Hi, next project: a brick-built off-road truck that people put together themselves and then drive by remote control. It's for teenagers and adults who find a shelf model dull. I want two figures in the cab, a flat bed behind and lights that work at both ends. Leads aside, keep it under 280 mm long, 250 wide, 190 high and 0.9 kg. It should carry 0.2 kg on the bed, do at least 0.3 m/s on a flat floor, climb a 15 degree board with that load, and turn round between walls 0.8 m apart. It will run on carpet, floorboards and dry paths. Keep 15 mm of air under it at all times. With one wheel on a 10 mm block the other three should stay down, and if a wheel does hang in the air the truck must still pull. The steering should stay where you leave it, and a stalled truck mustn't cook itself.

Everything has to fit the common brick system: 8 mm pitch, plates 3.2 and bricks 9.6 high, studs 4.8 across and 1.7 high, pin holes 4.9, cross axles 4.8 with 1.85 ribs. The hand unit already exists. It gives 9 V and 10.8 W at most, and has one reversing switch for driving, one for steering and a lamp switch. It connects through contact plugs of 2x2 studs, two plates high. Allow at least a metre of lead.

We'll sell 20,000 sets a year through our own web shop, as a premium set. It travels as loose pieces in a parcel that will get dropped. Returns are what hurt us: pieces that won't hold, pieces that won't go on, pieces that get lost. So no glue or tools for the customer, and any piece must be replaceable by post. The maker is a precision plastics moulder. They reach a hundredth of a millimetre only where they trim a mould after trial shots, and their bench crew can spare a few minutes a set. Moulds are our biggest spend, so use shapes that other sets can share.

**Design reasoning**

**What the brief comes down to**

I size the drive for the heaviest permitted case: 0.9 kg of truck plus 0.2 kg of load, or 10.8 N. A 15 degree board then takes 10.8 × sin 15° = 2.8 N of pull. The 10.8 W limit is 1.2 A at 9 V, and it has to cover every motor stalled with the lamps on.

**1. Three motors, and no more**

The motor is a bought 9 V geared unit on a 4x4 stud base: 360 rpm free, 0.06 N m and 0.36 A at stall. Three of them and 0.12 A of lamps draw 1.2 A, which is the whole allowance. Two drive and one steers.

One drive motor would not do. At my gearing it gives 1.55 N continuously, against the 2.8 N needed. Geared down twice as far, it would reach only 0.19 m/s.

**2. One motor for each side**

- A single driveline with a differential in each axle lets a hanging wheel take the drive from its partner.
- Instead, each motor drives a shaft that runs the length of the truck and turns both wheels on its side. If one wheel hangs, the other on that side still pulls.
- The motors share a supply but no gear, so the outer wheels can run faster in a turn.

The stages are 12:20 at the tail and 12:24 ahead of the rear axle, then equal bevels: 3.33 to 1 in all.

- Free speed: π × 0.0688 m × 108 rpm / 60 = 0.39 m/s.
- Stall torque a side: 0.06 × 3.33 × 0.8 = 0.16 N m, so 9.3 N for both sides at the 34.4 mm tyre radius.
- Continuous pull, at a third of stall: 3.1 N.

The side shafts are 16 mm apart, and a 24-tooth gear is 25.8 mm across. The two gears are therefore staggered by 8 mm along the truck, and each clears the other shaft by 0.7 mm.

**3. All four wheels steer**

With 160 mm between axles and 28 degrees on the inner wheel, front steering alone sweeps a circle of about 1.05 m. Steering the rear wheels the opposite way brings the turning centre amidships. The circle is then about 0.71 m.

One lengthwise shaft has a pinion over a rack at each end. Both racks move the same way. The steering arms in use point toward the middle of the truck, so the axles turn against each other. A second steering motor would break the power limit.

A single-start worm on a 24-tooth wheel drives this shaft. Its lead angle is 7 degrees (tan = 1/8), near the friction angle of dry plastics, and a geared motor stands behind it, so the setting should hold. Lock to lock takes about 1.9 s.

Scrubbing the tyres on the spot needs about 0.03 N m at the shaft (10.8 N × 0.8 × 14/16 × 4 mm). The stalled motor could push several times what the racks should see at their stops. The worm wheel therefore sits on a hub with six sprung fingers, which click round at an estimated 0.13 N m. One moulded box holds worm and wheel at their centre distance.

**4. Independent corners on steel springs**

Rigid axles would need joints at both ends of every drive to them, twelve in all with the steering joints. Independent arms need eight.

The lower arm is 36 mm from pivot to ball and the upper arm 20 mm. The arm swings 7 degrees up and 12 down, about 5 and 8 mm at the wheel. More bump would bring the rear tyre into the tail beam at full lock.

The spring carries weight for years, and plastic would creep. It is a torsion spring of 1.3 mm stainless wire round the lower pivot.

- Its rate is about 0.49 N m per radian. Wound up 7.5 degrees, it gives 0.064 N m.
- The wheel moves about 41 mm per radian, so each corner holds 1.56 N: 0.64 kg above the wheels.
- At full bump the wire sees 124 N mm / 0.216 mm³ = 575 MPa, or about 680 on the inside of the coil. Spring-hard stainless wire of this size breaks at about 1800.

The wheel's load pushes the hub's lower ball upward. The ball enters the arm's socket from above and clicks sideways under two lips, each of which overlaps it by 0.6 mm, so the load cannot pull it out. The upper arm and track rod carry hardly any weight and hold the hub with plain snap rings.

**5. Wheels and half shafts**

The tyre is 68.8 × 40 mm. The large gears reach 12.9 mm below the axle line, and a 60 mm tyre would leave only 12 mm under them at full bump. The tyre's middle lies over the hub's bearing, so the load does not tip the axle.

Each half shaft has two universal joints, the outer one on the kingpin line, and a spline with 0.2 mm of play that takes up the change in length. If one wheel takes a whole side's stall torque, each 1.8 mm acetal trunnion carries about 29 N. That is about 17 MPa on the nylon ear and 30 MPa in bending.

**6. Frame, cab and bed**

Low rails 48 mm wide enclose the axle gears. Upper rails 64 mm wide carry two motors side by side. Screen pillars, bonnet beams and chassis form a triangle, which stiffens the open cab.

**7. Power and leads**

- Three twin leads leave over the tail and run 1.3 m to the hand unit.
- One feeds the left drive motor, with a link to the right. One feeds the steering motor and one the lamps.
- A lead climbs behind the figures to a plug on the roof, and contact plates carry the current on to the lamp bar.
- A thermistor in each motor holds 0.15 A and cuts a stall back within seconds.

**Making**

- Plates, bricks, beams, bushes and rims: moulded ABS, with 0.6 degrees of draft on the walls of bricks and beams. Side cores form the bricks' pin holes.
- Axles, pins, arms, racks and large gears: moulded acetal. Small gears, the worm wheel, hub carriers and yokes: moulded nylon. The spur, worm and rack pairs run acetal on nylon; the equal bevels are nylon on nylon.
- Lenses and visors: polycarbonate. Reflectors and mirror faces: ABS, plated after moulding.
- Tyres: pressed natural rubber, stripped off a mandrel.
- Joint pins: stainless wire, chamfered and knurled. Road springs: coiled.
- Studs, sockets and cross holes have 0.04 mm of grip. Trimming each face to ±0.01 keeps it between 0.02 and 0.06, so pieces should neither fall off nor jam.

**Assembly**

1. The maker's bench presses the knurled pins into the eight universal joints. The customer needs no tool.
2. Thread the side shafts through their cross members from the middle outward, then close the axle boxes.
3. Fit the racks and upper rails. Build the steering and tail shafts as one unit and press it on.
4. Add deck, motors, worm shaft and bed.
5. Build each corner separately, push it onto its pins and snap on the track rod.
6. Plug in the leads, then add seat, nose, figures, bonnet and roof.
7. Plug in the roof lead, hook down the net and press on the wheels.

For service, wheels pull off by hand, and unhooking the net uncovers the drive motors' plugs.

**Check against the brief**

- Size: met, 252 × 220 × 170 mm against 280 × 250 × 190, and about 237 wide with the wheels at full lock.
- Figures and lights: met, with two seated figures, four roof lamps and two tail lamps.
- Mass: about 0.75 kg by estimate, and the springs are set for 0.79 with the wheels; to be weighed.
- Speed: 0.39 m/s free; to be tested on carpet and with tired cells.
- 15 degree board: 3.1 N continuous against 2.8 N at the mass limit. Rolling drag gets the rest; to be tested. If 0.3 N is too little for it, the drive must be geared lower, for which the speed leaves some room. Long, steeper climbs will trip the thermistors.
- Turning: about 0.71 m by geometry. The wheel angles are a compromise and the tyres scrub, so to be tested.
- Air underneath: 19 mm at ride height, under the hubs' lower balls, and about 16 at full bump, under the large gears. The tyres' squash comes off that; to be tested. More than 1 mm of it calls for thicker tyre walls. Those gears are open to grit, which is unsolved: a guard isn't in the model yet, and has hardly any room.
- 0.2 kg on the bed: met on the flat, where the rear arms use 5 of their 7 degrees of bump. On the 15 degree board they about reach their stops. The leads and the net lie over the bed floor, so a bulky load needs the net off and must sit beside the leads. You have yet to say whether that will do; if not, the leads must take another way out.
- 10 mm block: with the bed loaded, the lightest wheel keeps about 0.7 N by calculation; to be tested.
- Pull with a wheel hanging: met by layout. The bevel teeth then see 27 N at stall; their root stress is still to be worked out for damp nylon, and the drive to be tested.
- Steering hold and stall protection: to be tested.
- Power: 10.8 W by the ratings, with all three motors stalled and the lamps on. Nothing is spare for the spread between motors, so the motor's specification must make 0.36 A the most at stall; to be tested.
- Lead: met, 1.3 m against 1 m, with plugs of 2x2 studs, two plates high.
- Brick fit: met by the sizes; grip to be checked on trial shots.
- Parcel: the longest rigid piece is 128 mm. Drop test to be done. Closed bags, so that no small piece gets lost, are still to be specified.
- Replacement by post: met. The joints go as finished units.
- Bench time and cost: not costed. Pressing the eight joints has to be timed against the few minutes allowed. About a hundred moulds is the heaviest burden. Most plates, bricks, axles and pins can serve other sets.
- Tight running gaps: 0.1 mm between the faces of the two large gears, which may rub, and about 0.3 mm by estimate between track rod and upper pivot bush at full bump and lock; to be tested. If the gears touch, their faces must be thinned to 7.5 mm, like the 12-tooth gear's.

design.py (build123d, millimetres) builds the pieces and their assembly, and ends with product, the parts list, where each made piece names the folder of its shop programs. Its other words: bodies: what moves as one, the first standing still; joins: how the copies of a body hold; joints: a tree, each at 0 in the pose drawn; stops: copies that meet at the end of a range; loops: pins that close a linkage; couples: gears, screws, belts and cables; rolls: how it runs on the floor; springs: their two ends; cables: drawn only; order: each copy with the way it comes from, and how far; show: about six seconds of the product at work; along: threaded on before the wire is fixed; carries: the load of its use; yearly: how many are made in a year; spec: the ratings, loads, sizes and flows of such a product; drives: what moves each axis; tolerances: datums, sizes and fits that matter, by piece. Part 1 of 3:

FILE: design.py
"""Brick-built remote control off-road truck: four driven, steered and sprung wheels, run on a 9 V tether."""

from contextlib import contextmanager
from dataclasses import dataclass
from functools import cache
from math import acos, atan2, copysign, cos, degrees, hypot, pi, radians, sin, sqrt, tan

from build123d import *


# ---------------------------------------------------------------- sizes of the building system
# Studs, sockets, pin holes and cross axles mate with the 8 mm brick standard (LEGO System and Technic).
PITCH = 8
PLATE = 3.2
BRICK = 3 * PLATE
GAP = 0.1  # each face stands back from the grid by this
ROOF = 1.2  # wall under the studs
STUD_D, STUD_H = 4.8, 1.7
STUD_BORE = 3  # 3.2 would leave too thin a wall
GRIP = 0.04  # interference of studs, axles and pegs
TRIM = 0.01  # brick moulds are trimmed to hold each gripping face to this, so that a grip lies between 0.02 and 0.06
FIRM = 0.1  # interference of heads, helmets and lamp lenses
SOCKET = STUD_D - GRIP
TUBE_D, TUBE_BORE = 6.56, 4.74
POST_D = PITCH - SOCKET
DRAFT = 0.6  # on walls deeper than a plate
LEAD_IN = 0.3
HOLE_D, HOLE_UP = 4.9, 5.8  # pin hole, and its height over a brick's base
RECESS_D, RECESS_H = 6, 0.8
HOLE_BOSS_D = 6.8
BEAM_W, BEAM_T = 7.4, 7.9
THIN_T = 3.9
BEND = degrees(atan2(4, 3))  # bent beams lie on a 3-4-5 triangle
AXLE_D, AXLE_RIB = 4.8, 1.85
PIN_D, PIN_BORE, PIN_SLIT, PIN_SLIT_L = 4.8, 3, 1.2, 6
LIP, LIP_RAMP = 0.35, 0.3
FRICTION_D, FRICTION_FROM, FRICTION_TO = HOLE_D + 2 * GRIP, 1.2, 4.5
COLLAR_D = 5.8
SPACER_D = 7
BUFFER_L = PITCH - BEAM_W / 2 - GAP / 2  # from a rail to a triangle
WAIST_D, FLANGE_T, BUSH_SLIT = 6.6, 1.2, (1, 4)
NOTCHES, NOTCH = 12, (0.9, 0.5)  # clutch teeth of a half bush: count, width and depth
EYE_REACH = 12

# ---------------------------------------------------------------- gears, module 1
PRESSURE = radians(20)
ADDENDUM, DEDENDUM = 0.9, 1.25
THINNING = 0.2  # taken off each tooth for backlash
SPUR_BAND = 4  # straight middle of a double bevel gear
SMALL_GEAR_T = 7.5  # with its short tips, the 12-tooth gear stays 0.25 or more from the bricks round it
HUB_D, WEB_T, RIM_T = 7.2, 2, 1.3
SIDE_SPIN = 180 / 12  # half a tooth of the bevel gears
PINION_TEETH, PINION_SHIFT, SHORT_TIP = 8, 0.35, 0.7
CLUTCH_D, CLUTCH_WEB, SPOKE_T, FINGERS = 16, 1.2, 1.3, 6
FINGER_R, FINGER_W, FINGER_ROOT, FINGER_TIP, FINGER_FILLET = 7.5, 3.4, 0.9, 0.8, 0.4
DETENT, DETENT_RAMP, DETENT_FROM = 0.3, 40, 2.7  # depth, flank angle, and where it begins along the axis
WORM_PITCH_D, WORM_D, WORM_ROOT_D, WORM_L, WORM_THREAD = 8, 9.8, 6.5, 15.9, 1

# ---------------------------------------------------------------- running gear
TYRE_D, TYRE_W = 68.8, 40
TYRE_SHOULDER_D, TYRE_SIDE_D, BEAD_D, BEAD_W = 56.6, 46, 38, 32
BEAD_STRETCH = 0.8  # the tyre is this much smaller than its rim
LUGS, LUG_H, LUG_STEP, LUG_SPLIT, LUG_ANGLE, CARCASS = 20, 1.5, 0.7, 13, 10, 1.7
RIM_W, RIM_WALL, RIM_LIP_D, RIM_LIP_IN = 31, 1.5, 41, 12
RIM_WEB_AT, RIM_RING_D, RIM_RING_H = 9, 21, 3
WHEELBASE, TRACK = 160, 180
AXLE_Z = TYRE_D / 2
KINGPIN_X = 76
FRAME_X = 40  # the upright row of holes in the triangles
APEX_X = FRAME_X + 2 * PITCH
TRIANGLE_Y = 10  # either side of an axle
STRUT_ROOT, WINDOW, WINDOW_AT = 11, (3.6, 1.4), (6.6, 5.7)
LOWER_L, UPPER_L = KINGPIN_X - FRAME_X, KINGPIN_X - APEX_X
LOWER_DROP, UPPER_RISE = 4.5, 2  # balls past the pivots' level; these keep the half shaft's length
ARM_W, CHEEK_T = 15.8, 3.7
LOWER_KNEE, KEYHOLE_W = 26, 9.6  # where a lower arm's cheeks end, and its width round the way in for the ball
BALL_D, BALL_PLAY, NECK_D, POST_ROOT_D = 5.2, 0.05, 3.2, 4.6
RING_D, RING_T, RING_SEAT, RING_RELIEF, RING_NECK = 7.8, 3, 2.2, 3.8, 4.8
KEYHOLE_AT, KEYHOLE_END, KEYHOLE_WAIST, KEYHOLE_MOUTH, KEYHOLE_DOWN = 5.5, 7, 4.9, 4, 2.2  # socket of a lower arm
SPRING_WIRE, SPRING_R, SPRING_PITCH, SPRING_TURNS = 1.3, 3.2, 1.5, 2  # road spring; the radius is the wire's centre line
SPRING_LEG, SPRING_RISE, SPRING_HOOK, SPRING_PRELOAD = 12, 12, 190, 7.5  # its leg's length and angle, then two angles
SPRING_SLOT = (10.5, 1.7)  # in the lower arm's web: how far it runs from the pivot, and its width
HORN_SLOPE, HORN_FACE = 30, (0.6, 2)  # its shoulder, and how far that runs above and below the contact
STEER_ARM, STEER_IN, STEER_DOWN = 16, 6, 1.5  # steering ball: along the truck, inboard of the kingpin, below the axle
STEER_ARM_UP, STEER_ARM_T, STEER_BOSS_D = 1.5, 3, 4.8
CUP_D, CUP_BORE, CUP_FLOOR, CUP_LEAN, CUP_FLARE = 13.6, 9, 2.2, 0.3, 0.9
SLEEVE_D, SLEEVE_AT = 8.6, 12.1
ROD_SECTION = (5, 1)
RACK_Y, RACK_BALL_X, RACK_TRAVEL = 60, 35, 6
RACK_W, RACK_T, RACK_TEETH = 7.8, 3, 7
ROD_FLOAT = 0.9  # lets a track rod tilt between the rack and its keeper
YOKE_D, YOKE_L, YOKE_THROAT, YOKE_GAP, YOKE_EAR = 7.6, 12, 4.6, 4.6, 3.9
SPIDER_D, SPIDER_T, TRUNNION_D, TRUNNION_SPAN, TRUNNION_PLAY = 4.4, 3.6, 1.8, 6.8, 0.15
TRUNNION_LEAD, YOKE_CATCH = 0.15, 0.3  # chamfer of a trunnion, and how far it spreads an ear on its way in
JOINT_PIN_L, KNURL_L, SPLINE_PLAY = 7.2, 3, 0.24
JOINT_SPAN = 2 * YOKE_L  # between the two universal joints of a half shaft
BUMP, DROOP = 7, 12  # swing of a lower arm from ride height: 13 mm of travel, and the tyre clears the tail beam at full lock

# ---------------------------------------------------------------- fittings
MOTOR_H, MOTOR_AXIS, MOTOR_SHAFT, MOTOR_NOSE = 7 * PLATE, 9, 16, (12, 6)
PLUG_H = 2 * PLATE
LAMP_D, LAMP_DEPTH, LAMP_WALL, LAMP_PEG, LENS_T = 15.6, 6, 1.1, (STUD_D, 3), 1.2
TAIL_LENS_D, TAIL_PEG_L = 7.6, 3.6
TAIL_LAMP_D, TAIL_LAMP_L = 7, 6
SCOOP, SCOOP_BEVEL = [(PITCH - GAP, PLATE, 4, 7.6, 7.9, 9.6), (GAP - PITCH, PLATE, 3, 7, 4.5, 8)], 1
SCOOP_ROOM = [(PITCH - GAP, 4.2, 3.4, 7.6, 6.4, 8.5), (2 - PITCH, 4.6, 2, 6.5, 3.2, 7.1)]
HOOK_L, HOOK_T, HOOK_OFFSET = 17.2, 8, 7.5
HOOK = [(GAP, 10, 7), (8.5, 14, HOOK_T), (13.5, 12.5, 7), (16.2, 8, 4.6), (HOOK_L, 3, 1.8)]  # along it, width, thickness
HOLDER_RING = (6.4, 3.2, 4.8)  # outside, bore, length
MIRROR_EYE_DOWN = 3.3  # so that the core pin passes under the plate
WHEEL_D, WHEEL_RIM_D, WHEEL_DISH = 23, 3, 4
DOOR_ROWS = (8, 6, 4, 2)
NET_CORDS, NET_MESH, NET_CORD, NET_FRINGE, NET_SAG, NET_TOP, NET_Y = 12, 7, 1.1, 3, 4.2, 91.8, -57
NET_W = (NET_CORDS - 1) * NET_MESH
BAND_D, KNOT_D = 1.5, 4.4
LINKS, LINK_W, LINK_WIRE, CHAIN_END_D = 21, 3.2, 0.9, 7
CHAIN_WAY = [(45.4, 1.8, 2.2), (44.8, 7, 7.8), (38, 10.5, 13), (24, 11, 15.2)]  # from the door's top stud toward the middle
NET_CORNER_Z = NET_TOP - NET_SAG - NET_CORD / 2
CORE_D, FINE_CORE_D = 1.5, 0.8  # one core of a twin lead

# ---------------------------------------------------------------- figures
TORSO = [(0, 16, 9.4, 0.8), (19, 16, 9.4, 0.8), (30, 18, 10, 1.1), (34, 17, 8.6, 0.8), (35.5, 12, 7.4, 0.8)]  # z, width, depth, forward
TORSO_CORNER, TORSO_ROOM_H, BACK_PANEL, BACK_BAR = 1.8, 30, (12, 15, 0.5), (8, 1.2, 4)
SHOULDER, HIP, NECK_Y = (0.8, 30.5), (4.1, 5.5), 0.8
PEG_D, PEG_L, WRIST_D = 3, 3, 2.2
LIMB_T, LIMB_W, ELBOW, WRIST = 4.4, 6.4, (7, -8), (16, -8)
LEG_W, LEG_T, LEG_WALL, KNEE, ANKLE, TOE = 7.8, 8.4, 1.8, (17, 7), (26, -1.5), (31, -1.5)
SHIN_GROOVE = (1.2, 0.6)  # width, depth
HAND_D, HAND_BORE, HAND_T, HAND_MOUTH = 6.2, 3.2, 3.6, 2.2
HEAD_D, HEAD_H, HEAD_WALL, CHIN_H, NECK = 12.4, 15, 1.5, 3.7, (5, 3.2)
HELMET_D, HELMET_UP, HELMET_SEAT, FACE = 20, 12.3, 4.6, (14, 8.5)
HELMET_SKIRT = (5, 10)  # below its centre, at the nape and at the chin
VISOR_T, VISOR_H, VISOR_PEG = 1.1, 10, (2, 0.6)

LOW = (Align.CENTER, Align.CENTER, Align.MIN)
HIGH = (Align.CENTER, Align.CENTER, Align.MAX)
CUT = Mode.SUBTRACT
SLOPE = tan(radians(DRAFT))


def polar(r, angle):
    return r * cos(angle), r * sin(angle)


def grid(nx, ny, z=0):
    """Points on the stud grid, centred on the origin."""
    return [((i - (nx - 1) / 2) * PITCH, (j - (ny - 1) / 2) * PITCH, z) for i in range(nx) for j in range(ny)]


# ================================================================ shared features
@cache
def cross(less=0.0):
    """Section of a cross axle; with less, of the hole that grips it."""
    with BuildSketch() as section:
        Rectangle(2 * AXLE_D, AXLE_RIB - less)
        Rectangle(AXLE_RIB - less, 2 * AXLE_D)
        Circle((AXLE_D - less) / 2, mode=Mode.INTERSECT)
    return section.sketch


@cache
def cross_bar(length, less=0.0, ends=2):
    """Cross axle from z = 0 up, with a lead-in on the tips and flanks of its ribs at the top, or at both ends."""
    with BuildPart() as bar:
        extrude(cross(less), length)
        chamfer([edge for group in (-1, 0)[:ends] for edge in bar.edges().group_by(Axis.Z)[group]], LEAD_IN)
    return bar.part


@cache
def stud(bore=0):
    with BuildPart() as knob:
        Cylinder(STUD_D / 2, STUD_H, align=LOW)
        if bore:
            Cylinder(bore / 2, STUD_H, align=LOW, mode=CUT)
    return knob.part


@cache
def stud_room(nx, ny, depth, draft=0):
    """Room over nx by ny studs, from z = 0 up. The lead-in round its mouth centres the element before its tubes or posts meet them."""
    long, wide = (nx - 1) * PITCH + SOCKET, (ny - 1) * PITCH + SOCKET
    with BuildPart() as room:
        with BuildSketch():
            Rectangle(long, wide)
        extrude(amount=depth, taper=draft)
        with BuildSketch():
            Rectangle(long + 2 * LEAD_IN, wide + 2 * LEAD_IN)
        extrude(amount=2 * LEAD_IN, taper=45)
    return room.part


@cache
def cross_hole(length=PITCH + 2):
    with BuildPart() as hole:
        extrude(Pos(0, 0, -length / 2) * cross(GRIP), length)
    return hole.part


@cache
def pin_hole(length=BEAM_T):
    """Round hole with a recess at each end for a pin's collar and lips."""
    with BuildPart() as hole:
        Cylinder(HOLE_D / 2, length)
        with Locations((0, 0, length / 2), (0, 0, -length / 2)):
            Cylinder(RECESS_D / 2, 2 * RECESS_H)
    return hole.part


def lip_relief(depth, *places):
    """Leaves a socket its lips on y only, so that the ring goes oval to let a ball or its core by."""
    r = BALL_D / 2 + BALL_PLAY
    with BuildPart() as relief:
        with Locations(*places):
            Cone(r + BALL_PLAY / 2, r + LEAD_IN - BALL_PLAY, depth, align=LOW)
        Box(RING_D, RING_RELIEF, 2 * depth, mode=Mode.INTERSECT)
    return relief.part


@cache
def ball_seat():
    """Room in a ring socket: a spherical seat between two lead-in cones."""
    r, half = BALL_D / 2 + BALL_PLAY, RING_SEAT / 2
    mouth, flare = sqrt(r * r - half * half), RING_T / 2 + LEAD_IN
    with BuildPart() as seat:
        with BuildSketch(Plane.XZ):
            with BuildLine():
                ThreePointArc((mouth, -half), (r, 0), (mouth, half))
                Polyline((mouth, half), (r + LEAD_IN, flare), (0, flare), (0, -flare), (r + LEAD_IN, -flare), (mouth, -half))
            make_face()
        revolve(axis=Axis.Z)
        add(lip_relief(flare, Rot(0, 0, 90), Rot(180, 0, 90)))
    return seat.part


KEYHOLE_LIP = sqrt((BALL_D / 2 + BALL_PLAY) ** 2 - (KEYHOLE_MOUTH / 2) ** 2)  # above the ball's centre


@cache
def keyhole(top):
    """Room in a lower arm's socket. The ball comes down through the slot on -x and clicks outward past a waist, under two lips that
    it cannot pass; the wheel's load draws it up and outward, into the closed end."""
    r, mouth, low = BALL_D / 2 + BALL_PLAY, KEYHOLE_MOUTH / 2, RING_SEAT / 2
    lip, under = (mouth, KEYHOLE_LIP), (sqrt(r * r - low * low), -low)
    flare, foot = (mouth + 2 * LEAD_IN, top + LEAD_IN), (r + LEAD_IN, -KEYHOLE_DOWN - LEAD_IN)
    with BuildPart() as way_in:
        with BuildSketch(Plane.YZ):
            Circle(r)
            Polygon((-r, foot[1]), (r, foot[1]), (r, 0), lip, flare, (-flare[0], flare[1]), (-lip[0], lip[1]), (-r, 0), align=None)
            Rectangle(KEYHOLE_WAIST, 2 * PITCH, mode=Mode.INTERSECT)
        extrude(amount=-KEYHOLE_AT)
    with BuildPart() as room:
        with BuildSketch(Plane.XZ):
            with BuildLine():
                ThreePointArc(under, (r, 0), lip)
                Polyline(lip, flare, (0, flare[1]), (0, foot[1]), foot, under)
            make_face()
        revolve(axis=Axis.Z)
        add(lip_relief(-foot[1], Rot(180, 0, 90)))
        with Locations((-GAP, 0, 0)):
            add(way_in.part)
        with BuildSketch(Plane.XY.offset(KEYHOLE_LIP)):
            SlotCenterPoint((-(KEYHOLE_AT + KEYHOLE_END) / 2, 0), (-KEYHOLE_AT, 0), 2 * (r + BALL_PLAY))
        extrude(amount=PITCH / 2, both=True, taper=-2 * DRAFT)
    return room.part


def rod(start, end, d):
    """Adds a round bar between two points to the part being built."""
    way = Vector(end) - Vector(start)
    with Locations(Plane(start, z_dir=way)):
        Cylinder(d / 2, way.length, align=LOW)


def notch_rim():
    """Cuts clutch teeth into the round end face of the part being built."""
    with PolarLocations(BEAM_W / 2, NOTCHES, 180 / NOTCHES):
        Box(2 * NOTCH[0], NOTCH[0], 2 * NOTCH[1], mode=CUT)


def peg(root, tip, d):
    """Adds a peg that grips in a hole of diameter d; its tip has a lead-in."""
    way, r = (Vector(tip) - Vector(root)).normalized(), (d + GRIP) / 2
    rod(root, Vector(tip) - way * LEAD_IN, 2 * r)
    with Locations(Plane(tip, z_dir=way)):
        Cone(r, r - LEAD_IN / 2, LEAD_IN, align=HIGH)


# ================================================================ studded elements
def studded(nx, ny, height, studs=True):
    """Brick, plate or tile: a shell whose walls and tubes (posts, if it is one stud wide) grip the studs below."""
    draft, depth = DRAFT * (height > PLATE), height - ROOF
    lean = SLOPE * depth
    with BuildPart() as piece:
        with BuildSketch():
            Rectangle(nx * PITCH - 2 * GAP, ny * PITCH - 2 * GAP)
        extrude(amount=height, taper=draft)
        add(stud_room(nx, ny, depth, draft), mode=CUT)
        if ny > 1:
            with Locations(grid(nx - 1, ny - 1)):
                if draft:
                    Cone(TUBE_D / 2, TUBE_D / 2 + lean, depth, align=LOW)
                    Cone(TUBE_BORE / 2, TUBE_BORE / 2 - lean, depth, align=LOW, mode=CUT)
                else:
                    Cylinder(TUBE_D / 2, depth, align=LOW)
                    Cylinder(TUBE_BORE / 2, depth, align=LOW, mode=CUT)
        elif nx > 1:
            with Locations(grid(nx - 1, 1)):
                if draft:
                    Cone(POST_D / 2, POST_D / 2 + lean, depth, align=LOW)
                else:
                    Cylinder(POST_D / 2, depth, align=LOW)
        if studs:
            with Locations(grid(nx, ny, height)):
                add(stud())
    return piece.part


def holed_brick(n, holes):
    """Brick one stud wide with hollow studs and pin holes across it, each in a boss that hangs from the top."""
    r, width = HOLE_BOSS_D / 2, PITCH - 2 * GAP
    with BuildPart() as piece:
        with BuildSketch():
            Rectangle(n * PITCH - 2 * GAP, width)
        extrude(amount=BRICK, taper=DRAFT)
        add(stud_room(n, 1, BRICK - ROOF, DRAFT), mode=CUT)
        with BuildSketch(Plane.XZ):
            with Locations([(x, HOLE_UP) for x, _, _ in grid(holes, 1)]):
                Circle(r)
                Polygon((-r, 0), (r, 0), (r + GAP, BRICK - HOLE_UP - ROOF / 2), (-r - GAP, BRICK - HOLE_UP - ROOF / 2), align=None)
            if holes == n > 1:
                with Locations((0, HOLE_UP - 1)):
                    Rectangle((n - 1) * PITCH, r + 1 - GAP, align=LOW[1:])
        extrude(amount=SOCKET / 2 + GAP, both=True)
        if n > 1:
            with Locations(grid(n - 1, 1)):
                Box(POST_D, ROOF, HOLE_UP, align=LOW)  # flat posts, as thin as the top
        with Locations(grid(n, 1, BRICK)):
            add(stud(STUD_BORE))
        with Locations([Pos(x, 0, HOLE_UP) * Rot(90, 0, 0) for x, _, _ in grid(holes, 1)]):
            add(pin_hole(BEAM_T), mode=CUT)
    return piece.part


def make_brick_1x1():
    return studded(1, 1, BRICK)


def make_brick_1x2():
    return studded(2, 1, BRICK)


def make_brick_1x4():
    return studded(4, 1, BRICK)


def make_brick_1x6():
    return studded(6, 1, BRICK)


def make_brick_2x2():
    return studded(2, 2, BRICK)


def make_brick_2x4():
    return studded(4, 2, BRICK)


def make_holed_brick_1():
    return holed_brick(1, 1)


def make_holed_brick_2():
    return holed_brick(2, 1)


def make_holed_brick_4():
    return holed_brick(4, 3)


def make_holed_brick_6():
    return holed_brick(6, 5)


def make_holed_brick_12():
    return holed_brick(12, 11)


def make_holed_brick_14():
    return holed_brick(14, 13)


def make_holed_brick_16():
    return holed_brick(16, 15)


def make_plate_1x1():
    return studded(1, 1, PLATE)


def make_plate_1x2():
    return studded(2, 1, PLATE)


def make_plate_1x4():
    return studded(4, 1, PLATE)


def make_plate_1x6():
    return studded(6, 1, PLATE)


def make_plate_1x8():
    return studded(8, 1, PLATE)


def make_plate_2x2():
    return studded(2, 2, PLATE)


def make_plate_2x3():
    return studded(3, 2, PLATE)


def make_plate_2x4():
    return studded(4, 2, PLATE)


def make_plate_2x6():
    return studded(6, 2, PLATE)


def make_plate_2x8():
    return studded(8, 2, PLATE)


def make_plate_3x4():
    return studded(4, 3, PLATE)


def make_plate_4x4():
    return studded(4, 4, PLATE)


def make_plate_4x6():
    return studded(6, 4, PLATE)


def make_plate_4x8():
    return studded(8, 4, PLATE)


def make_plate_4x12():
    return studded(12, 4, PLATE)


def make_tile_1x2():
    return studded(2, 1, PLATE, studs=False)


def make_tile_1x6():
    return studded(6, 1, PLATE, studs=False)


def make_tile_1x8():
    return studded(8, 1, PLATE, studs=False)


def make_twin_holed_brick():
    return holed_brick(2, 2)


def door_studs(hand):
    """Rows of a door run along x from the cab post."""
    return [(i * PITCH, -hand * j * PITCH, 0) for j, n in enumerate(DOOR_ROWS) for i in range(n)]


def door_plan(wall=0):
    """Outline of the right door, or of the room inside its walls."""
    long, deep, edge = (DOOR_ROWS[0] - 1) * PITCH, (len(DOOR_ROWS) - 1) * PITCH, PITCH / 2 - GAP
    short = (DOOR_ROWS[-1] - 1) * PITCH
    with BuildSketch() as plan:
        Polygon((-edge, edge), (-edge, -deep - edge), (short + edge, -deep - edge), (long - 1, -edge), (long + edge - 1, -1),
                (long + edge - 1, edge), align=None)
        if wall:
            offset(amount=-wall, kind=Kind.INTERSECTION)
    return plan.sketch


def door():
    """Wedge plate whose rows get shorter by two studs."""
    deep, wall = (len(DOOR_ROWS) - 1) * PITCH, (PITCH - SOCKET) / 2 - GAP
    with BuildPart() as piece:
        extrude(door_plan(), PLATE)
        extrude(door_plan(wall), PLATE - ROOF, mode=CUT)
        extrude(door_plan(wall - LEAD_IN), 2 * LEAD_IN, taper=45, mode=CUT)
        with Locations([((i + 0.5) * PITCH, -(j + 0.5) * PITCH) for j, n in enumerate(DOOR_ROWS[1:]) for i in range(n - 1)]):
            Cylinder(TUBE_D / 2, PLATE - ROOF, align=LOW)
            Cylinder(TUBE_BORE / 2, PLATE - ROOF, align=LOW, mode=CUT)
        with Locations([(x, y, PLATE) for x, y, _ in door_studs(1) if (x, y) != (0, -deep)]):
            add(stud())
        with Locations((0, -deep)):
            Cylinder(HOLE_D / 2, PLATE, align=LOW, mode=CUT)
    return piece.part


def make_right_door():
    return door()


def make_left_door():
    with BuildPart() as piece:
        add(door())
        mirror(about=Plane.XZ, mode=Mode.REPLACE)
    return piece.part


def make_ring_plate():
    """Plate 1x1 with a ring on a short neck, to hook a band round."""
    outside, bore, length = HOLDER_RING
    with BuildPart() as piece:
        add(studded(1, 1, PLATE))
        with Locations((PITCH * 0.6, 0, PLATE - ROOF / 2 - GAP)):
            Box(PLATE, PLATE, ROOF + 2 * GAP)
        with Locations(Pos(PITCH + ROOF, 0, PLATE - ROOF) * Rot(90, 0, 0)):
            Cylinder(outside / 2, length)
            Cylinder(bore / 2, length, mode=CUT)
    return piece.part


def make_mirror_face():
    return studded(2, 2, PLATE, studs=False)


def make_mirror_back():
    """Plate 2x2 with a pin hole under one side."""
    with BuildPart() as piece:
        add(studded(2, 2, PLATE))
        with BuildSketch(Plane.YZ.offset(PITCH / 2)):
            with Locations((0, -MIRROR_EYE_DOWN)):
                Circle(BEAM_W / 2)
            Polygon((-BEAM_W / 2, -MIRROR_EYE_DOWN), (BEAM_W / 2, -MIRROR_EYE_DOWN), (BEAM_W / 2 + GAP, PLATE - GAP),
                    (-BEAM_W / 2 - GAP, PLATE - GAP), align=None)
        extrude(amount=PITCH / 2 - GAP, both=True, taper=DRAFT)
        with Locations(Pos(PITCH / 2, 0, -MIRROR_EYE_DOWN) * Rot(0, 90, 0)):
            add(pin_hole(), mode=CUT)
    return piece.part


def scoop_horn(sections):
    """Six-sided horn along x through (x, floor, half width of floor, eave, half width of eave, top) rows."""
    with BuildPart() as horn:
        for x, floor, narrow, eave, wide, top in sections:
            with BuildSketch(Plane.YZ.offset(x)):
                Polygon((-narrow, floor), (narrow, floor), (wide, eave), (wide - SCOOP_BEVEL, top), (SCOOP_BEVEL - wide, top),
                        (-wide, eave), align=None)
        loft(ruled=True)
    return horn.part


def make_scoop():
    """Air scoop on a 2x2 base; its mouth faces +x."""
    with BuildPart() as piece:
        add(scoop_horn(SCOOP))
        add(scoop_horn(SCOOP_ROOM), mode=CUT)
        add(studded(2, 2, PLATE, studs=False))
    return piece.part


# ================================================================ beams and connectors
def beam_holes(straight, bent=0):
    """Hole centres: a straight leg along x from the origin, then a leg bent toward +y."""
    elbow = (straight - 1) * PITCH
    return [(i * PITCH, 0, 0) for i in range(straight)] + [(elbow + i * PITCH * cos(radians(BEND)), i * PITCH * sin(radians(BEND)),
                                                            0) for i in range(1, bent)]


PILLAR_KEYS, BUMPER_KEYS, BONNET_KEYS = (8,), (0, 5, 6), (0, 5, 8)  # which holes are cross holes


def beam(straight, bent=0, keyed=()):
    """Studless beam with pin holes, and cross holes that lie square to their leg."""
    holes = beam_holes(straight, bent)
    with BuildPart() as piece:
        with BuildSketch(Plane.XY.offset(-BEAM_T / 2)):
            for a, b in ((holes[0], holes[straight - 1]), (holes[straight - 1], holes[-1]))[: 1 + bool(bent)]:
                SlotCenterPoint(((a[0] + b[0]) / 2, (a[1] + b[1]) / 2), b[:2], BEAM_W)
        extrude(amount=BEAM_T, taper=DRAFT)
        with Locations([h for k, h in enumerate(holes) if k not in keyed]):
            add(pin_hole(), mode=CUT)
        for k in keyed:
            with Locations(Pos(holes[k]) * Rot(0, 0, BEND * (k >= straight))):
                add(cross_hole(), mode=CUT)
    return piece.part


def make_beam_3():
    return beam(3)


def make_beam_8():
    return beam(8)


def make_beam_9():
    return beam(9, 0, PILLAR_KEYS)


def make_bent_beam_4x4():
    return beam(4, 4, BUMPER_KEYS)


def make_bent_beam_4x6():
    return beam(6, 4, BONNET_KEYS)


TRIANGLE_CROSSES = [(-2 * PITCH, 0, 0), (-PITCH, 0, 0), (0, 0, 0), (PITCH, 0, 0), (0, 2 * PITCH, 0)]


def make_triangle():
    """Thin 5 x 3 triangle. One foot has a cross hole and the other a round one, so that a pivot axle is keyed at one end only."""
    r = BEAM_W / 2
    with BuildPart() as piece:
        with BuildSketch():
            SlotCenterToCenter(4 * PITCH, BEAM_W)
            SlotCenterPoint((0, PITCH), (0, 2 * PITCH), BEAM_W)
            Polygon((-2 * PITCH - 1, r - 0.2), (2 * PITCH + 1, r - 0.2), (r, STRUT_ROOT), (-r, STRUT_ROOT), align=None)
            for side in (-1, 1):
                with Locations((side * WINDOW_AT[0], WINDOW_AT[1])):
                    SlotOverall(*WINDOW, rotation=-side * 30, mode=CUT)
            with Locations((2 * PITCH, 0), (0, PITCH)):
                Circle(HOLE_D / 2, mode=CUT)
        extrude(amount=THIN_T / 2, both=True)
        with Locations(TRIANGLE_CROSSES):
            add(cross_hole(), mode=CUT)
    return piece.part


def crossed_block(pitches):
    """Body of a connector: round about z at the origin, round about y at its far end."""
    reach, r = pitches * PITCH, BEAM_W / 2
    with BuildPart() as block:
        with BuildSketch():
            Circle(r)
            Polygon((0, -r), (reach - r, -BEAM_T / 2), (reach + r + 1, -BEAM_T / 2), (reach + r + 1, BEAM_T / 2), (reach - r, BEAM_T / 2),
                    (0, r), align=None)
        extrude(amount=BEAM_T / 2, both=True, taper=DRAFT)
        with BuildSketch(Plane.XZ):
            with Locations((reach, 0)):
                Circle(r)
            Polygon((-r - 1, -BEAM_T / 2), (r, -BEAM_T / 2), (reach, -r), (reach, r), (r, BEAM_T / 2), (-r - 1, BEAM_T / 2), align=None)
        extrude(amount=BEAM_T, both=True, mode=Mode.INTERSECT)
    return block.part


def make_cross_connector():
    """A cross hole with a slit on each side, and a pin hole square to it one pitch away."""
    with BuildPart() as piece:
        add(crossed_block(1))
        add(cross_hole(), mode=CUT)
        Box(BUSH_SLIT[0], 2 * PITCH, BUSH_SLIT[1], mode=CUT)
        with Locations(Pos(PITCH, 0, 0) * Rot(90, 0, 0)):
            add(pin_hole(), mode=CUT)
    return piece.part


def make_wing_bracket():
    """A cross hole, and two holes square to it that grip studs."""
    with BuildPart() as piece:
        add(crossed_block(2))
        add(cross_hole(), mode=CUT)
        with Locations([Pos(i * PITCH, 0, 0) * Rot(90, 0, 0) for i in (1, 2)]):
            Cylinder(SOCKET / 2, PITCH, mode=CUT)
    return piece.part


def make_eye_connector():
    """A pin hole, and a socket with a toothed rim for an axle's end that points away along x."""
    with BuildPart() as piece:
        with BuildSketch():
            Circle(BEAM_W / 2)
        extrude(amount=BEAM_T / 2, both=True, taper=DRAFT)
        rod((0, 0, 0), (EYE_REACH - FLANGE_T, 0, 0), WAIST_D)
        rod((EYE_REACH - 3 * FLANGE_T, 0, 0), (EYE_REACH - GAP, 0, 0), BEAM_W)
        add(pin_hole(), mode=CUT)
        with Locations(Pos(EYE_REACH, 0, 0) * Rot(0, 90, 0)):
            add(cross_hole(2 * PITCH), mode=CUT)
        with Locations(Pos(EYE_REACH - GAP, 0, 0) * Rot(0, 90, 0)):
            notch_rim()
    return piece.part


def make_tow_hook():
    """Blunt tooth on a pin: the pin points to -z, the tooth to +z."""
    with BuildPart() as piece:
        for z, width, thickness in HOOK:
            with BuildSketch(Plane.XY.offset(z)):
                with Locations((HOOK_OFFSET, 0)):
                    Ellipse(thickness / 2, width / 2)
        loft()
        with Locations((0, 0, GAP)):
            Cylinder(WAIST_D / 2, PLATE, align=LOW)
        with Locations((HOOK_OFFSET / 2, 0, GAP)):
            Box(HOOK_OFFSET, PLATE, PLATE - GAP, align=LOW)
        with Locations(Rot(180, 0, 0) * Rot(0, 0, 90)):
            add(pin_leg(friction=True))
        Cylinder(COLLAR_D / 2, 2 * GAP, align=LOW)
        add(hook_room(), mode=CUT)
    return piece.part


def hook_room():
    with BuildPart() as room:
        with BuildSketch():
            with Locations((HOOK_OFFSET, 0)):
                SlotOverall(2 * PLATE, PIN_BORE, rotation=90)
        extrude(amount=HOOK[2][0], taper=2 * DRAFT)
    return room.part


# ================================================================ axles, pins and bushes
def axle(pitches):
    length = pitches * PITCH - 2 * GAP
    with BuildPart() as piece:
        with Locations((0, 0, -length / 2)):
            add(cross_bar(length))
    return piece.part


def make_axle_3():
    return axle(3)


def make_axle_3_5():
    return axle(3.5)


def make_axle_4():
    return axle(4)


def make_axle_4_5():
    return axle(4.5)


def make_axle_5():
    return axle(5)


def make_axle_5_5():
    return axle(5.5)


def make_axle_6():
    return axle(6)


def make_axle_7():
    return axle(7)


def make_axle_8():
    return axle(8)


def make_axle_10():
    return axle(10)


def make_axle_11():
    return axle(11)


def make_axle_12():
    return axle(12)


def make_axle_16():
    return axle(16)


@cache
def pin_leg(pitches=1, friction=False):
    """Hollow leg from z = 0 up. Two lips on its slit end, ramped both ways, click into a hole's recess; a friction band makes it turn
    stiffly."""
    r, tip, seat = PIN_D / 2, pitches * PITCH - GAP, pitches * PITCH - RECESS_H - GAP / 2
    band = [(r, FRICTION_FROM), (FRICTION_D / 2, FRICTION_FROM + LEAD_IN), (FRICTION_D / 2, FRICTION_TO - LEAD_IN),
            (r, FRICTION_TO)] * friction
    with BuildPart() as lip:
        with BuildSketch(Plane.XZ):
            foot = r - LIP - GAP / 2
            Polygon((0, seat), (foot, seat), (r, seat + LIP_RAMP), (r, seat + LIP_RAMP + GAP), (foot, tip), (0, tip), align=None)
        revolve(axis=Axis.Z)
    with BuildPart() as leg:
        with BuildSketch(Plane.XZ):
            Polygon((0, 0), (COLLAR_D / 2, 0), (COLLAR_D / 2, RECESS_H - GAP), (r, RECESS_H - GAP), *band, (r, tip), (0, tip), align=None)
        revolve(axis=Axis.Z)
        with GridLocations(0, 2 * LIP, 1, 2):
            add(lip.part)
        with Locations((0, 0, tip)):
            Box(PITCH, PIN_SLIT, PIN_SLIT_L, align=HIGH, mode=CUT)
        Cylinder(PIN_BORE / 2, tip, align=LOW, mode=CUT)
    return leg.part


def pin(upper, lower, spacer=0):
    """Two legs, back to back or on either side of a spacer."""
    with BuildPart() as piece:
        with Locations((0, 0, spacer / 2)):
            add(upper)
        with Locations(Pos(0, 0, -spacer / 2) * Rot(180, 0, 0)):
            add(lower)
        if spacer:
            Cylinder(SPACER_D / 2, spacer)
            Cylinder(PIN_BORE / 2, spacer, mode=CUT)
    return piece.part


def make_pin():
    return pin(pin_leg(friction=True), pin_leg(friction=True))


def make_spacer_pin():
    return pin(pin_leg(), pin_leg(), PITCH / 2)


def make_long_pin():
    """The long leg passes through one piece and clicks into the next."""
    return pin(pin_leg(2, friction=True), pin_leg(), PITCH / 2)


def make_buffer_pin():
    """Its head bears on a corner's triangle, so that the two pins which carry the corner pull and don't bend."""
    with BuildPart() as piece:
        add(pin_leg())
        Cylinder(SPACER_D / 2, BUFFER_L, align=HIGH)
        Cylinder(PIN_BORE / 2, BUFFER_L, align=HIGH, mode=CUT)
    return piece.part


def make_stud_pin():
    with BuildPart() as piece:
        add(pin_leg())
        with Locations(Rot(180, 0, 0)):
            add(stud(PIN_BORE))
    return piece.part


def make_axle_pin():
    with BuildPart() as piece:
        add(axle(2))
        split(bisect_by=Plane.XY, keep=Keep.BOTTOM)
        add(pin_leg())
        Cylinder(COLLAR_D / 2, RECESS_H - GAP, align=LOW)
        Cylinder(PIN_D / 2, ROOF, align=LOW)
    return piece.part


def spool(length):
    """Round body with a flange at each end, and a cross hole."""
    r, waist, end = BEAM_W / 2, WAIST_D / 2, length / 2
    with BuildPart() as body:
        with BuildSketch(Plane.XZ):
            Polygon((0, -end), (r, -end), (r, FLANGE_T - end), (waist, FLANGE_T + LEAD_IN - end), (waist, end - FLANGE_T - LEAD_IN),
                    (r, end - FLANGE_T), (r, end), (0, end), align=None)
        revolve(axis=Axis.Z)
        add(cross_hole(length + 2), mode=CUT)
    return body.part


def make_bush():
    with BuildPart() as piece:
        add(spool(BEAM_T))
        Box(BUSH_SLIT[0], PITCH, BUSH_SLIT[1], mode=CUT)
    return piece.part


def make_half_bush():
    with BuildPart() as piece:
        add(spool(THIN_T))
        with Locations((0, 0, THIN_T / 2)):
            notch_rim()
    return piece.part


def make_joiner():
    with BuildPart() as piece:
        Cylinder(BEAM_W / 2, 2 * PITCH - 2 * GAP)
        chamfer(piece.edges().filter_by(GeomType.CIRCLE), LEAD_IN)
        add(cross_hole(3 * PITCH), mode=CUT)
    return piece.part


# ================================================================ gears
@cache
def toothed(n, shift=0.0, addendum=ADDENDUM):
    """Outline of n involute teeth, one of them on +x."""
    pitch_r = n / 2
    base, root, tip = pitch_r * cos(PRESSURE), pitch_r + shift - DEDENDUM, pitch_r + shift + addendum

    def half(r):
        roll = acos(min(1, base / r))
        return (pi / 2 + 2 * shift * tan(PRESSURE) - THINNING) / n + tan(PRESSURE) - PRESSURE - tan(roll) + roll

    with BuildSketch() as outline:
        with BuildLine():
            for k in range(n):
                a, step = 2 * pi * k / n, 2 * pi / n
                for side in (-1, 1):
                    ThreePointArc(*(polar(r, a + side * half(r)) for r in (root, pitch_r + shift, tip)))
                Line(polar(tip, a - half(tip)), polar(tip, a + half(tip)))
                Line(polar(root, a + half(root)), polar(root, a + step - half(root)))
        make_face()
    return outline.sketch


def coned(n, levels, addendum=ADDENDUM):
    """Teeth through (z, size) levels; where the size shrinks they are bevel teeth."""
    with BuildSketch() as outline:
        add(toothed(n))
        if addendum < ADDENDUM:
            RegularPolygon(n / 2 + addendum, n, major_radius=False, rotation=180 / n, mode=Mode.INTERSECT)
    sections = [Pos(0, 0, z) * outline.face().scale(size, about=(0, 0, 0)) for z, size in levels]
    with BuildPart() as teeth:
        loft(sections, ruled=True)
    return teeth.part


def face_size(n, width=BEAM_T):
    """Bevel teeth run in at 45 degrees from the straight band to the face."""
    return 1 - (width - SPUR_BAND) / n


def dish(outer_d):
    """Cores both faces of the wheel being built down to its web."""
    for side in (-1, 1):
        with Locations(Plane((0, 0, side * WEB_T / 2), z_dir=(0, 0, side))):
            add(core_ring(outer_d), mode=CUT)


@cache
def core_ring(outer_d):
    depth = (PITCH - WEB_T) / 2
    with BuildPart() as ring:
        Cone(outer_d / 2 - GAP, outer_d / 2, depth, align=LOW)
        Cone(HUB_D / 2 + GAP, HUB_D / 2, depth, align=LOW, mode=CUT)
    return ring.part


def double_bevel(n, width=BEAM_T, addendum=ADDENDUM):
    face = face_size(n, width)
    return coned(n, ((-width / 2, face), (-SPUR_BAND / 2, 1), (SPUR_BAND / 2, 1), (width / 2, face)), addendum)


def make_gear_12():
    with BuildPart() as piece:
        add(double_bevel(12, SMALL_GEAR_T, SHORT_TIP))
        add(cross_hole(), mode=CUT)
    return piece.part


def make_gear_20():
    with BuildPart() as piece:
        add(double_bevel(20))
        dish((20 - 2 * DEDENDUM) * face_size(20) - RIM_T)
        add(cross_hole(), mode=CUT)
    return piece.part


def make_bevel_gear():
    """Twelve teeth; the back is at z = 0, and the shafts cross one pitch from it."""
    with BuildPart() as piece:
        add(coned(12, ((0, 1), (SPUR_BAND / 2, 1), (BEAM_T / 2, face_size(12)))))
        add(cross_hole(), mode=CUT)
    return piece.part


def spur(n):
    """Spur gear with a dished web."""
    with BuildPart() as gear:
        extrude(toothed(n), BEAM_T / 2, both=True)
        dish(n - 2 * DEDENDUM - 2 * RIM_T)
        add(cross_hole(), mode=CUT)
    return gear.part


def make_gear_24():
    with BuildPart() as piece:
        add(spur(24))
        with PolarLocations((HUB_D + 24 - 2 * DEDENDUM - 2 * RIM_T) / 4, 4, 45):
            Cylinder(PLATE / 2, PITCH, mode=CUT)
    return piece.part


def make_pinion():
    with BuildPart() as piece:
        extrude(toothed(PINION_TEETH, PINION_SHIFT, SHORT_TIP), BEAM_T / 2, both=True)
        add(cross_hole(), mode=CUT)
    return piece.part


CLUTCH_FLOOR = CLUTCH_WEB - BEAM_T / 2


def detents(count, reach):
    """Blunt wedges round the clutch that point outward."""
    root = FINGER_R - FINGER_TIP / 2
    wide = GAP + (reach - root) / tan(radians(DETENT_RAMP))
    with BuildSketch(Plane.XY.offset(DETENT_FROM)) as wedges:
        with PolarLocations(0, count):
            Polygon((root, -wide), (reach, -GAP), (reach, GAP), (root, wide), align=None)
    return wedges.sketch


def make_worm_wheel():
    """Ring of 24 teeth. The notches in its bore end on a ledge, behind which the hub's fingers catch."""
    width = BEAM_T - CLUTCH_WEB - GAP
    with BuildPart() as piece:
        extrude(Pos(0, 0, CLUTCH_FLOOR + GAP) * toothed(24, 0, SHORT_TIP), width)
        Cylinder(CLUTCH_D / 2, 2 * PITCH, rotation=(0, 0, 90 / FINGERS), mode=CUT)
        chamfer(piece.edges().filter_by(GeomType.CIRCLE).filter_by(lambda e: e.is_closed).sort_by(Axis.Z)[0], LEAD_IN)
        extrude(Pos(0, 0, -GAP) * detents(2 * FINGERS, CLUTCH_D / 2 + DETENT + GAP), PITCH, mode=CUT)
    return piece.part


def make_clutch_hub():
    """Its fingers click round in the worm wheel at about 0.13 N m, over twice what steering takes; this guards pinions and racks at
    the stops. They are of acetal, whose stiffness does not change with damp, and bear only at their tips, so that a click strains
    them by 1.1%. The spokes centre the wheel, and the web's corners stop it."""
    top, tall, reach = BEAM_T / 2, BEAM_T - CLUTCH_WEB, CLUTCH_D / 2 + DETENT
    with BuildPart() as finger:
        with BuildSketch(Plane.XZ):
            root = FINGER_R - FINGER_ROOT
            outline = Polygon((root - 2 * FINGER_FILLET, -top), (FINGER_R, -top), (FINGER_R, top), (FINGER_R - FINGER_TIP, top),
                              (root, CLUTCH_FLOOR), (root - 2 * FINGER_FILLET, CLUTCH_FLOOR), align=None)
            fillet(outline.vertices().sort_by_distance((root, CLUTCH_FLOOR, 0))[0], FINGER_FILLET)
        extrude(amount=FINGER_W / 2, both=True)
        extrude(detents(1, reach), top - DETENT_FROM)
        with BuildSketch(Plane.XZ):
            Polygon((reach - 2 * DETENT + GAP, top), (reach + GAP, top - 2 * DETENT), (reach + GAP, top), align=None)
        extrude(amount=FINGER_W, both=True, mode=CUT)
    with BuildPart() as piece:
        with BuildSketch(Plane.XY.offset(-top)):
            RegularPolygon(FINGER_R, FINGERS, major_radius=False, rotation=180 / FINGERS)
        extrude(amount=CLUTCH_WEB)
        with BuildSketch(Plane.XY.offset(CLUTCH_FLOOR)):
            with PolarLocations(0, FINGERS // 2, 180 / FINGERS):
                Rectangle(CLUTCH_D - 2 * GAP, SPOKE_T)
            Circle(HUB_D / 2)
        extrude(amount=tall, taper=DRAFT)
        with PolarLocations(0, FINGERS):
            add(finger.part)
        add(cross_hole(), mode=CUT)
    return piece.part


def make_worm():
    """Single right-hand start; a groove lies on +x at z = 0."""
    lead, root, out = pi, WORM_ROOT_D / 2, WORM_D / 2 + LEAD_IN
    width = lambda r: (lead - WORM_THREAD) / 2 + (r - WORM_PITCH_D / 2) * tan(PRESSURE)
    with BuildPart() as turn:
        with BuildLine() as path:
            Helix(lead, lead, WORM_PITCH_D / 2)
        with BuildSketch(Plane.XZ):
            Polygon((root, -width(root)), (out, -width(out)), (out, width(out)), (root, width(root)), align=None)
        sweep(path=path.line, is_frenet=True)
    with BuildPart() as runout:  # the thread ends square, where it is still whole at its root
        with BuildSketch(Plane.XY.offset(2 * lead + width(root) - 0.01)):
            Rectangle(2 * out, out, align=LOW[1:])
            Circle(root + GAP / 2, mode=CUT)
        extrude(amount=lead)
    with BuildPart() as piece:
        Cylinder(WORM_D / 2, WORM_L, rotation=(0, 0, 45))
        for k in range(-3, 3):
            with Locations((0, 0, k * lead)):
                add(turn.part, mode=CUT)
        with Locations(Rot(0, 0, 0), Rot(180, 0, 0)):
            add(runout.part, mode=CUT)
        add(cross_hole(WORM_L + 2), mode=CUT)
    return piece.part


WORM_BOX_EYE, WORM_BOX_LUG = (1.5 * PITCH, -PITCH, 2 * PLATE + HOLE_UP), (HOLE_UP - BRICK, 3)


def make_worm_box():
    """Bridge from rail to rail. An eye on each post carries the worm's axle, and the lug below carries the steering shaft, so that the
    teeth can't part."""
    (post_x, eye_y, eye_z), (lug_z, lug_t), half, top = WORM_BOX_EYE, WORM_BOX_LUG, PITCH / 2 - GAP, 5 * PLATE
    with BuildPart() as piece:
        with BuildSketch(Plane.XZ):
            Rectangle(8 * PITCH - 2 * GAP, PLATE, align=LOW[1:])
            with GridLocations(2 * post_x, 0, 2, 1):
                Rectangle(2 * half, top, align=LOW[1:])
        extrude(amount=half, both=True, taper=DRAFT)
        with BuildSketch(Plane.XZ.offset(half - 1)):
            with Locations((-post_x, eye_z), (post_x, eye_z)):
                RectangleRounded(2 * half - GAP, BEAM_W + GAP, 1)
        extrude(amount=1 - eye_y, taper=DRAFT)
        with BuildSketch(Plane.XZ):
            with Locations((0, lug_z)):
                Circle(PITCH / 2 + 1)
                Polygon((-PITCH / 2 - 1, 0), (PITCH / 2 + 1, 0), (PITCH, 1 - lug_z), (-PITCH, 1 - lug_z), align=None)
                Circle(HOLE_D / 2, mode=CUT)
        extrude(amount=lug_t)
        with Locations((-post_x, 0, top - GAP), (post_x, 0, top - GAP)):
            Cylinder(STUD_D / 2, STUD_H + GAP, align=LOW)
        for span, depth, draft in ((7 * PITCH, PLATE - ROOF, 0), (2 * post_x, top - ROOF, DRAFT)):
            with GridLocations(span, 0, 2, 1):
                add(stud_room(1, 1, depth, draft), mode=CUT)
        with Locations(Pos(0, eye_y, eye_z) * Rot(0, 90, 0)):
            Cylinder(HOLE_D / 2, 5 * PITCH, mode=CUT)
    return piece.part


RACK_UP = 7.1 + STEER_DOWN  # underside of the rack's bar over its balls
RACK_STOP = 3 * PITCH + GAP - RACK_TRAVEL  # the toothed block's ends meet the upper rails
KEEPER_DOWN = RING_T / 2 + ROD_FLOAT


def make_rack():
    """Flat bar with a toothed block on top; under each end a shoulder, a ball and a stub for the keeper. The origin is midway between
    the balls."""
    datum, top = STEER_DOWN + 2 * PITCH - PINION_TEETH / 2 - PINION_SHIFT, RACK_UP + RACK_T
    gap = lambda z: (pi / 2 + THINNING) / 2 + (z - datum) * tan(PRESSURE)
    with BuildPart() as piece:
        with Locations((0, 0, RACK_UP)):
            Box(2 * RACK_BALL_X + BALL_D + 2, RACK_W, RACK_T, align=LOW)
        with Locations((0, 0, top)):
            Box(2 * RACK_STOP, RACK_W, datum + ADDENDUM - top, align=LOW)
        with BuildSketch(Plane.XZ):
            with GridLocations(pi, 0, RACK_TEETH, 1):
                Polygon((-gap(datum - 1), datum - 1), (gap(datum - 1), datum - 1), (gap(datum + 1), datum + 1),
                        (-gap(datum + 1), datum + 1), align=None)
        extrude(amount=RACK_W, both=True, mode=CUT)
        with Locations((0, 0, RACK_UP)):
            Box(2 * RACK_STOP - PLATE, RACK_W - PLATE, RACK_T - 1, align=LOW, mode=CUT)
        with GridLocations(2 * RACK_BALL_X, 0, 2, 1):
            Sphere(BALL_D / 2)
            Cylinder(NECK_D / 2, 2 * (KEEPER_DOWN + GAP))
            with Locations((0, 0, KEEPER_DOWN)):
                Cylinder(BALL_D / 2 + 0.6, ROOF, align=LOW)
                Cone(NECK_D / 2 + LEAD_IN, AXLE_D / 2, RACK_UP - KEEPER_DOWN, align=LOW)
            with Locations((0, 0, -KEEPER_DOWN - THIN_T / 2)):
                add(axle(0.5))
    return piece.part


# ================================================================ suspension and half shafts
def wishbone(length, drop, side, plan, channel, socket):
    """Two cheeks on a web, from a pivot along y to a ring with a socket. side: the outline seen along the pivot; plan: the edge from
    the shoulder to the ring; channel: floor and end of the room between the cheeks."""
    tail = min(x for x, _ in side) - BEAM_W
    with BuildPart() as arm:
        with BuildSketch():
            edge = [(tail, ARM_W / 2), *plan]
            Polygon(*((x, -y) for x, y in edge), *edge[::-1], align=None)
            with Locations((length, 0)):
                Circle(RING_D / 2)
        extrude(amount=2.25 * PITCH, both=True, taper=DRAFT)
        with BuildSketch(Plane.XZ):
            Circle(BEAM_W / 2)
            Polygon(*side, align=None)
        extrude(amount=ARM_W, both=True, mode=Mode.INTERSECT)
        with BuildSketch(Plane.XY.offset(channel[0])):
            with Locations(((tail + channel[1]) / 2, 0)):
                Rectangle(channel[1] - tail, ARM_W - 2 * CHEEK_T)
        extrude(amount=3 * PITCH, taper=-DRAFT, mode=CUT)
        with Locations((length, 0, -drop)):
            add(socket, mode=CUT)
        with Locations(Plane.XZ):
            Cylinder(HOLE_D / 2, 2 * ARM_W, mode=CUT)
    return arm.part


def horn():
    """Stop on each cheek of a lower arm: its back meets the axle over the pivot on bump, its shoulder the upper arm's boss on droop."""
    r, axle = BEAM_W / 2, Vector(0, 2 * PITCH).rotate(Axis.Z, -BUMP)
    facing, upward = (Vector(1, 0).rotate(Axis.Z, HORN_SLOPE + turn) for turn in (0, 90))
    touch = Vector(APEX_X - FRAME_X, 2 * PITCH).rotate(Axis.Z, DROOP) - facing * r
    high, low = touch + upward * HORN_FACE[0], touch - upward * HORN_FACE[1]
    back = lambda z: (axle.X + AXLE_D / 2 + (z - axle.Y) * SLOPE, z)
    return [(low.X + LEAD_IN, r), (low.X, low.Y), (high.X, high.Y), back(high.Y), back(r)]


ARM_FLOOR = WEB_T - BEAM_W / 2  # top of a lower arm's web, from its pivot


def make_lower_arm():
    """Swings on its axle; the road spring lies between the cheeks, and its leg presses on the web at the end of the slot."""
    r, bottom, knee = BEAM_W / 2, -KEYHOLE_DOWN - LOWER_DROP, LOWER_KNEE
    side = [(0, -r), (knee - 5, -r), (knee + 2, bottom), (LOWER_L + RING_D, bottom), (LOWER_L + RING_D, ARM_FLOOR), (knee, ARM_FLOOR),
            (knee - 7, r), *horn(), (0, r)]
    plan = [(knee - 4, ARM_W / 2), (LOWER_L - KEYHOLE_END, KEYHOLE_W / 2), (LOWER_L, RING_D / 2 - GAP / 2)]
    with BuildPart() as piece:
        add(wishbone(LOWER_L, LOWER_DROP, side, plan, (ARM_FLOOR, knee), keyhole(ARM_FLOOR + LOWER_DROP)))
        with Locations(Plane.XZ):
            with Locations((PITCH, 0), (2 * PITCH, 0)):
                Cylinder(HOLE_D / 2 - LEAD_IN, 2 * ARM_W, mode=CUT)
        Box(BEAM_W + 2, ARM_W - 2 * CHEEK_T, 2 * PITCH, mode=CUT)
        Box(2 * SPRING_SLOT[0], SPRING_SLOT[1], 2 * PITCH, mode=CUT)
    return piece.part


SPRING_WRAP = 360 * SPRING_TURNS + 90 + SPRING_RISE
SPRING_W = SPRING_PITCH * SPRING_WRAP / 360
SPRING_ROOT = Vector(0, 0, -SPRING_R).rotate(Axis.Y, -SPRING_RISE)

SPRING_TIP = SPRING_ROOT + Vector(SPRING_LEG, 0, 0).rotate(Axis.Y, -SPRING_RISE)
SPRING_EYE = Vector(0, SPRING_W, 2 * PITCH)
SPRING_END = SPRING_EYE + Vector(-SPRING_R, 0, 0).rotate(Axis.Y, SPRING_HOOK)


def make_road_spring():
    """Steel torsion spring round a lower arm's pivot (y): one leg lies in the arm, the other hooks over the stop axle. It is wound up
    so far that it carries the truck at ride height; bump winds it tighter."""
    with BuildPart() as piece:
        with BuildSketch(Plane.XY):
            with Locations((SPRING_R, SPRING_W / 2)):
                Rectangle(SPRING_WIRE + GAP / 2, SPRING_W + SPRING_WIRE + GAP / 2)
        revolve(axis=Axis.Y)
        rod(SPRING_ROOT, SPRING_TIP, SPRING_WIRE)
        with BuildLine() as path:
            upright = Line((-SPRING_R, SPRING_W, 0), SPRING_EYE - (SPRING_R, 0, 0))
            TangentArc(upright @ 1, SPRING_END, tangent=upright % 1)
        with BuildSketch(Plane(upright @ 0, z_dir=upright % 0)):
            Circle(SPRING_WIRE / 2)
        sweep(path=path.line)
    return piece.part


def make_upper_arm():
    """Fitted with its web on top."""
    r, top, bottom, web = BEAM_W / 2, RING_T / 2 - UPPER_RISE, -RING_T / 2 - UPPER_RISE, -5.4
    side = [(1 - PITCH, web), (PITCH + 2, web), (PITCH + 6, bottom), (UPPER_L + RING_D, bottom), (UPPER_L + RING_D, top), (PITCH + 4, top),
            (PITCH - 2, r), (0, r), (GAP / 2 - r, 0), (-r - 2 * GAP, -r / 2), (1 - PITCH, web + WEB_T + LEAD_IN)]
    plan = [(PITCH + 3, ARM_W / 2), (UPPER_L - RING_D * 0.7, ARM_W / 2 - WEB_T), (UPPER_L - RING_D / 2 + 1, RING_NECK / 2)]
    with BuildPart() as piece:
        add(wishbone(UPPER_L, UPPER_RISE, side, plan, (web + WEB_T, PITCH + 3), ball_seat()))
        with Locations((-2, 0, web), (PITCH - 2, 0, web)):
            Cylinder(HOLE_D / 2, 2 * WEB_T + 1, mode=CUT)
            Cylinder(RECESS_D / 2, 2 * RECESS_H, mode=CUT)
    return piece.part


def make_hub_carrier():
    """Cup round the wheel's joint, with a bearing sleeve along x, two kingpin balls on the z axis, and a steering ball ahead and
    behind, so that it fits all corners."""
    cup, room, boss, floor = CUP_D / 2, CUP_BORE / 2, STEER_BOSS_D / 2, SLEEVE_AT + CUP_FLOOR
    low, high, neck = STEER_ARM_UP, STEER_ARM_UP + STEER_ARM_T, BALL_D / 2 - 0.7
    with BuildPart() as piece:
        with BuildSketch():
            Polygon((0, room - 1), (SLEEVE_AT, room - 1), (boss * 0.6 - STEER_IN, STEER_ARM + boss * 0.75),
                    (-boss * 0.7 - STEER_IN, STEER_ARM - boss * 0.65), (0, cup - LEAD_IN), align=None)
            with Locations((-STEER_IN, STEER_ARM)):
                Circle(boss)
            mirror(about=Plane.YZ.rotated((0, 0, 90)))
        extrude(amount=PITCH)
        with BuildSketch(Plane.XZ):
            lean = SLOPE * (floor + STEER_IN)
            Polygon((-2 * STEER_IN, low), (-STEER_IN, low), (floor, low + lean), (floor, high - lean), (-STEER_IN, high),
                    (-2 * STEER_IN, high), align=None)
        extrude(amount=2 * STEER_ARM, both=True, mode=Mode.INTERSECT)
        with Locations(Plane.YZ):
            Cone(cup, cup - 2 * CUP_LEAN, floor, align=LOW)
            with Locations((0, 0, SLEEVE_AT)):
                Cone(SLEEVE_D / 2, SLEEVE_D / 2 - GAP, PITCH - 2 * GAP, align=LOW)
        for side, ball in ((1, PITCH + UPPER_RISE), (-1, PITCH + LOWER_DROP)):
            with Locations(Plane((0, 0, 0), x_dir=(-1, 0, 0), z_dir=(0, 0, side))):
                Cylinder(POST_ROOT_D / 2, cup + GAP, align=LOW)
                with Locations((0, 0, cup + GAP)):
                    Cone(POST_ROOT_D / 2, NECK_D / 2 - GAP, ball - neck - cup - GAP, align=LOW)
            with Locations((-STEER_IN, side * STEER_ARM, neck - STEER_DOWN)):
                Cone(NECK_D / 2 - GAP, boss - GAP, low + LEAD_IN + STEER_DOWN - neck, align=LOW)
            with Locations((0, 0, side * ball), (-STEER_IN, side * STEER_ARM, -STEER_DOWN)):
                Sphere(BALL_D / 2)
        with Locations(Plane.YZ.offset(SLEEVE_AT)):
            Cone(room + GAP, room + GAP - CUP_LEAN, SLEEVE_AT + POST_ROOT_D, align=HIGH, mode=CUT)
            Cylinder(HOLE_D / 2, PITCH, align=LOW, mode=CUT)
        with Locations(Plane.YZ):  # room for the half shaft at full lock and droop
            Cone(room + CUP_FLARE, room - GAP, POST_ROOT_D / 2 + GAP, align=HIGH, mode=CUT)
    return piece.part


ROD_L = hypot(KINGPIN_X - STEER_IN - RACK_BALL_X, WHEELBASE / 2 - STEER_ARM - RACK_Y)


def make_track_rod():
    """Ribbed link with a ring socket for the hub at +x, and a plain eye for the rack."""
    high, rib = ROD_SECTION
    with BuildPart() as piece:
        with BuildSketch():
            Rectangle(ROD_L, high)
            with GridLocations(ROD_L, 0, 2, 1):
                Circle(RING_D / 2)
        extrude(amount=RING_T / 2, both=True)
        with BuildSketch(Plane.XZ):
            end = ROD_L / 2 - RING_D / 2
            Polygon((-end, -1), (2 - end, -high / 2), (end - 2, -high / 2), (end, -1), (end, 1), (end - 2, high / 2), (2 - end, high / 2),
                    (-end, 1), align=None)
        extrude(amount=rib, both=True)
        with Locations((ROD_L / 2, 0)):
            add(ball_seat(), mode=CUT)
        with Locations((-ROD_L / 2, 0)):
            Cylinder(BALL_D / 2 + BALL_PLAY, PITCH, mode=CUT)
    return piece.part


def yoke_grooves():
    """Ramps that lead the trunnions from the ears' tips to their holes. Torque bears on the ramps' sides, over the trunnions' whole
    length."""
    tip, catch = TRUNNION_SPAN / 2 - TRUNNION_LEAD, TRUNNION_SPAN / 2 - YOKE_CATCH
    floor = lambda z: tip + (catch - tip) * (z + YOKE_EAR / 2) / (YOKE_EAR / 4)
    with BuildPart() as grooves:
        with BuildSketch(Plane.XZ):
            Polygon((-floor(-YOKE_EAR), -YOKE_EAR), (floor(-YOKE_EAR), -YOKE_EAR), (floor(0), 0), (-floor(0), 0), align=None)
        extrude(amount=(TRUNNION_D + GAP) / 2, both=True)
    return grooves.part
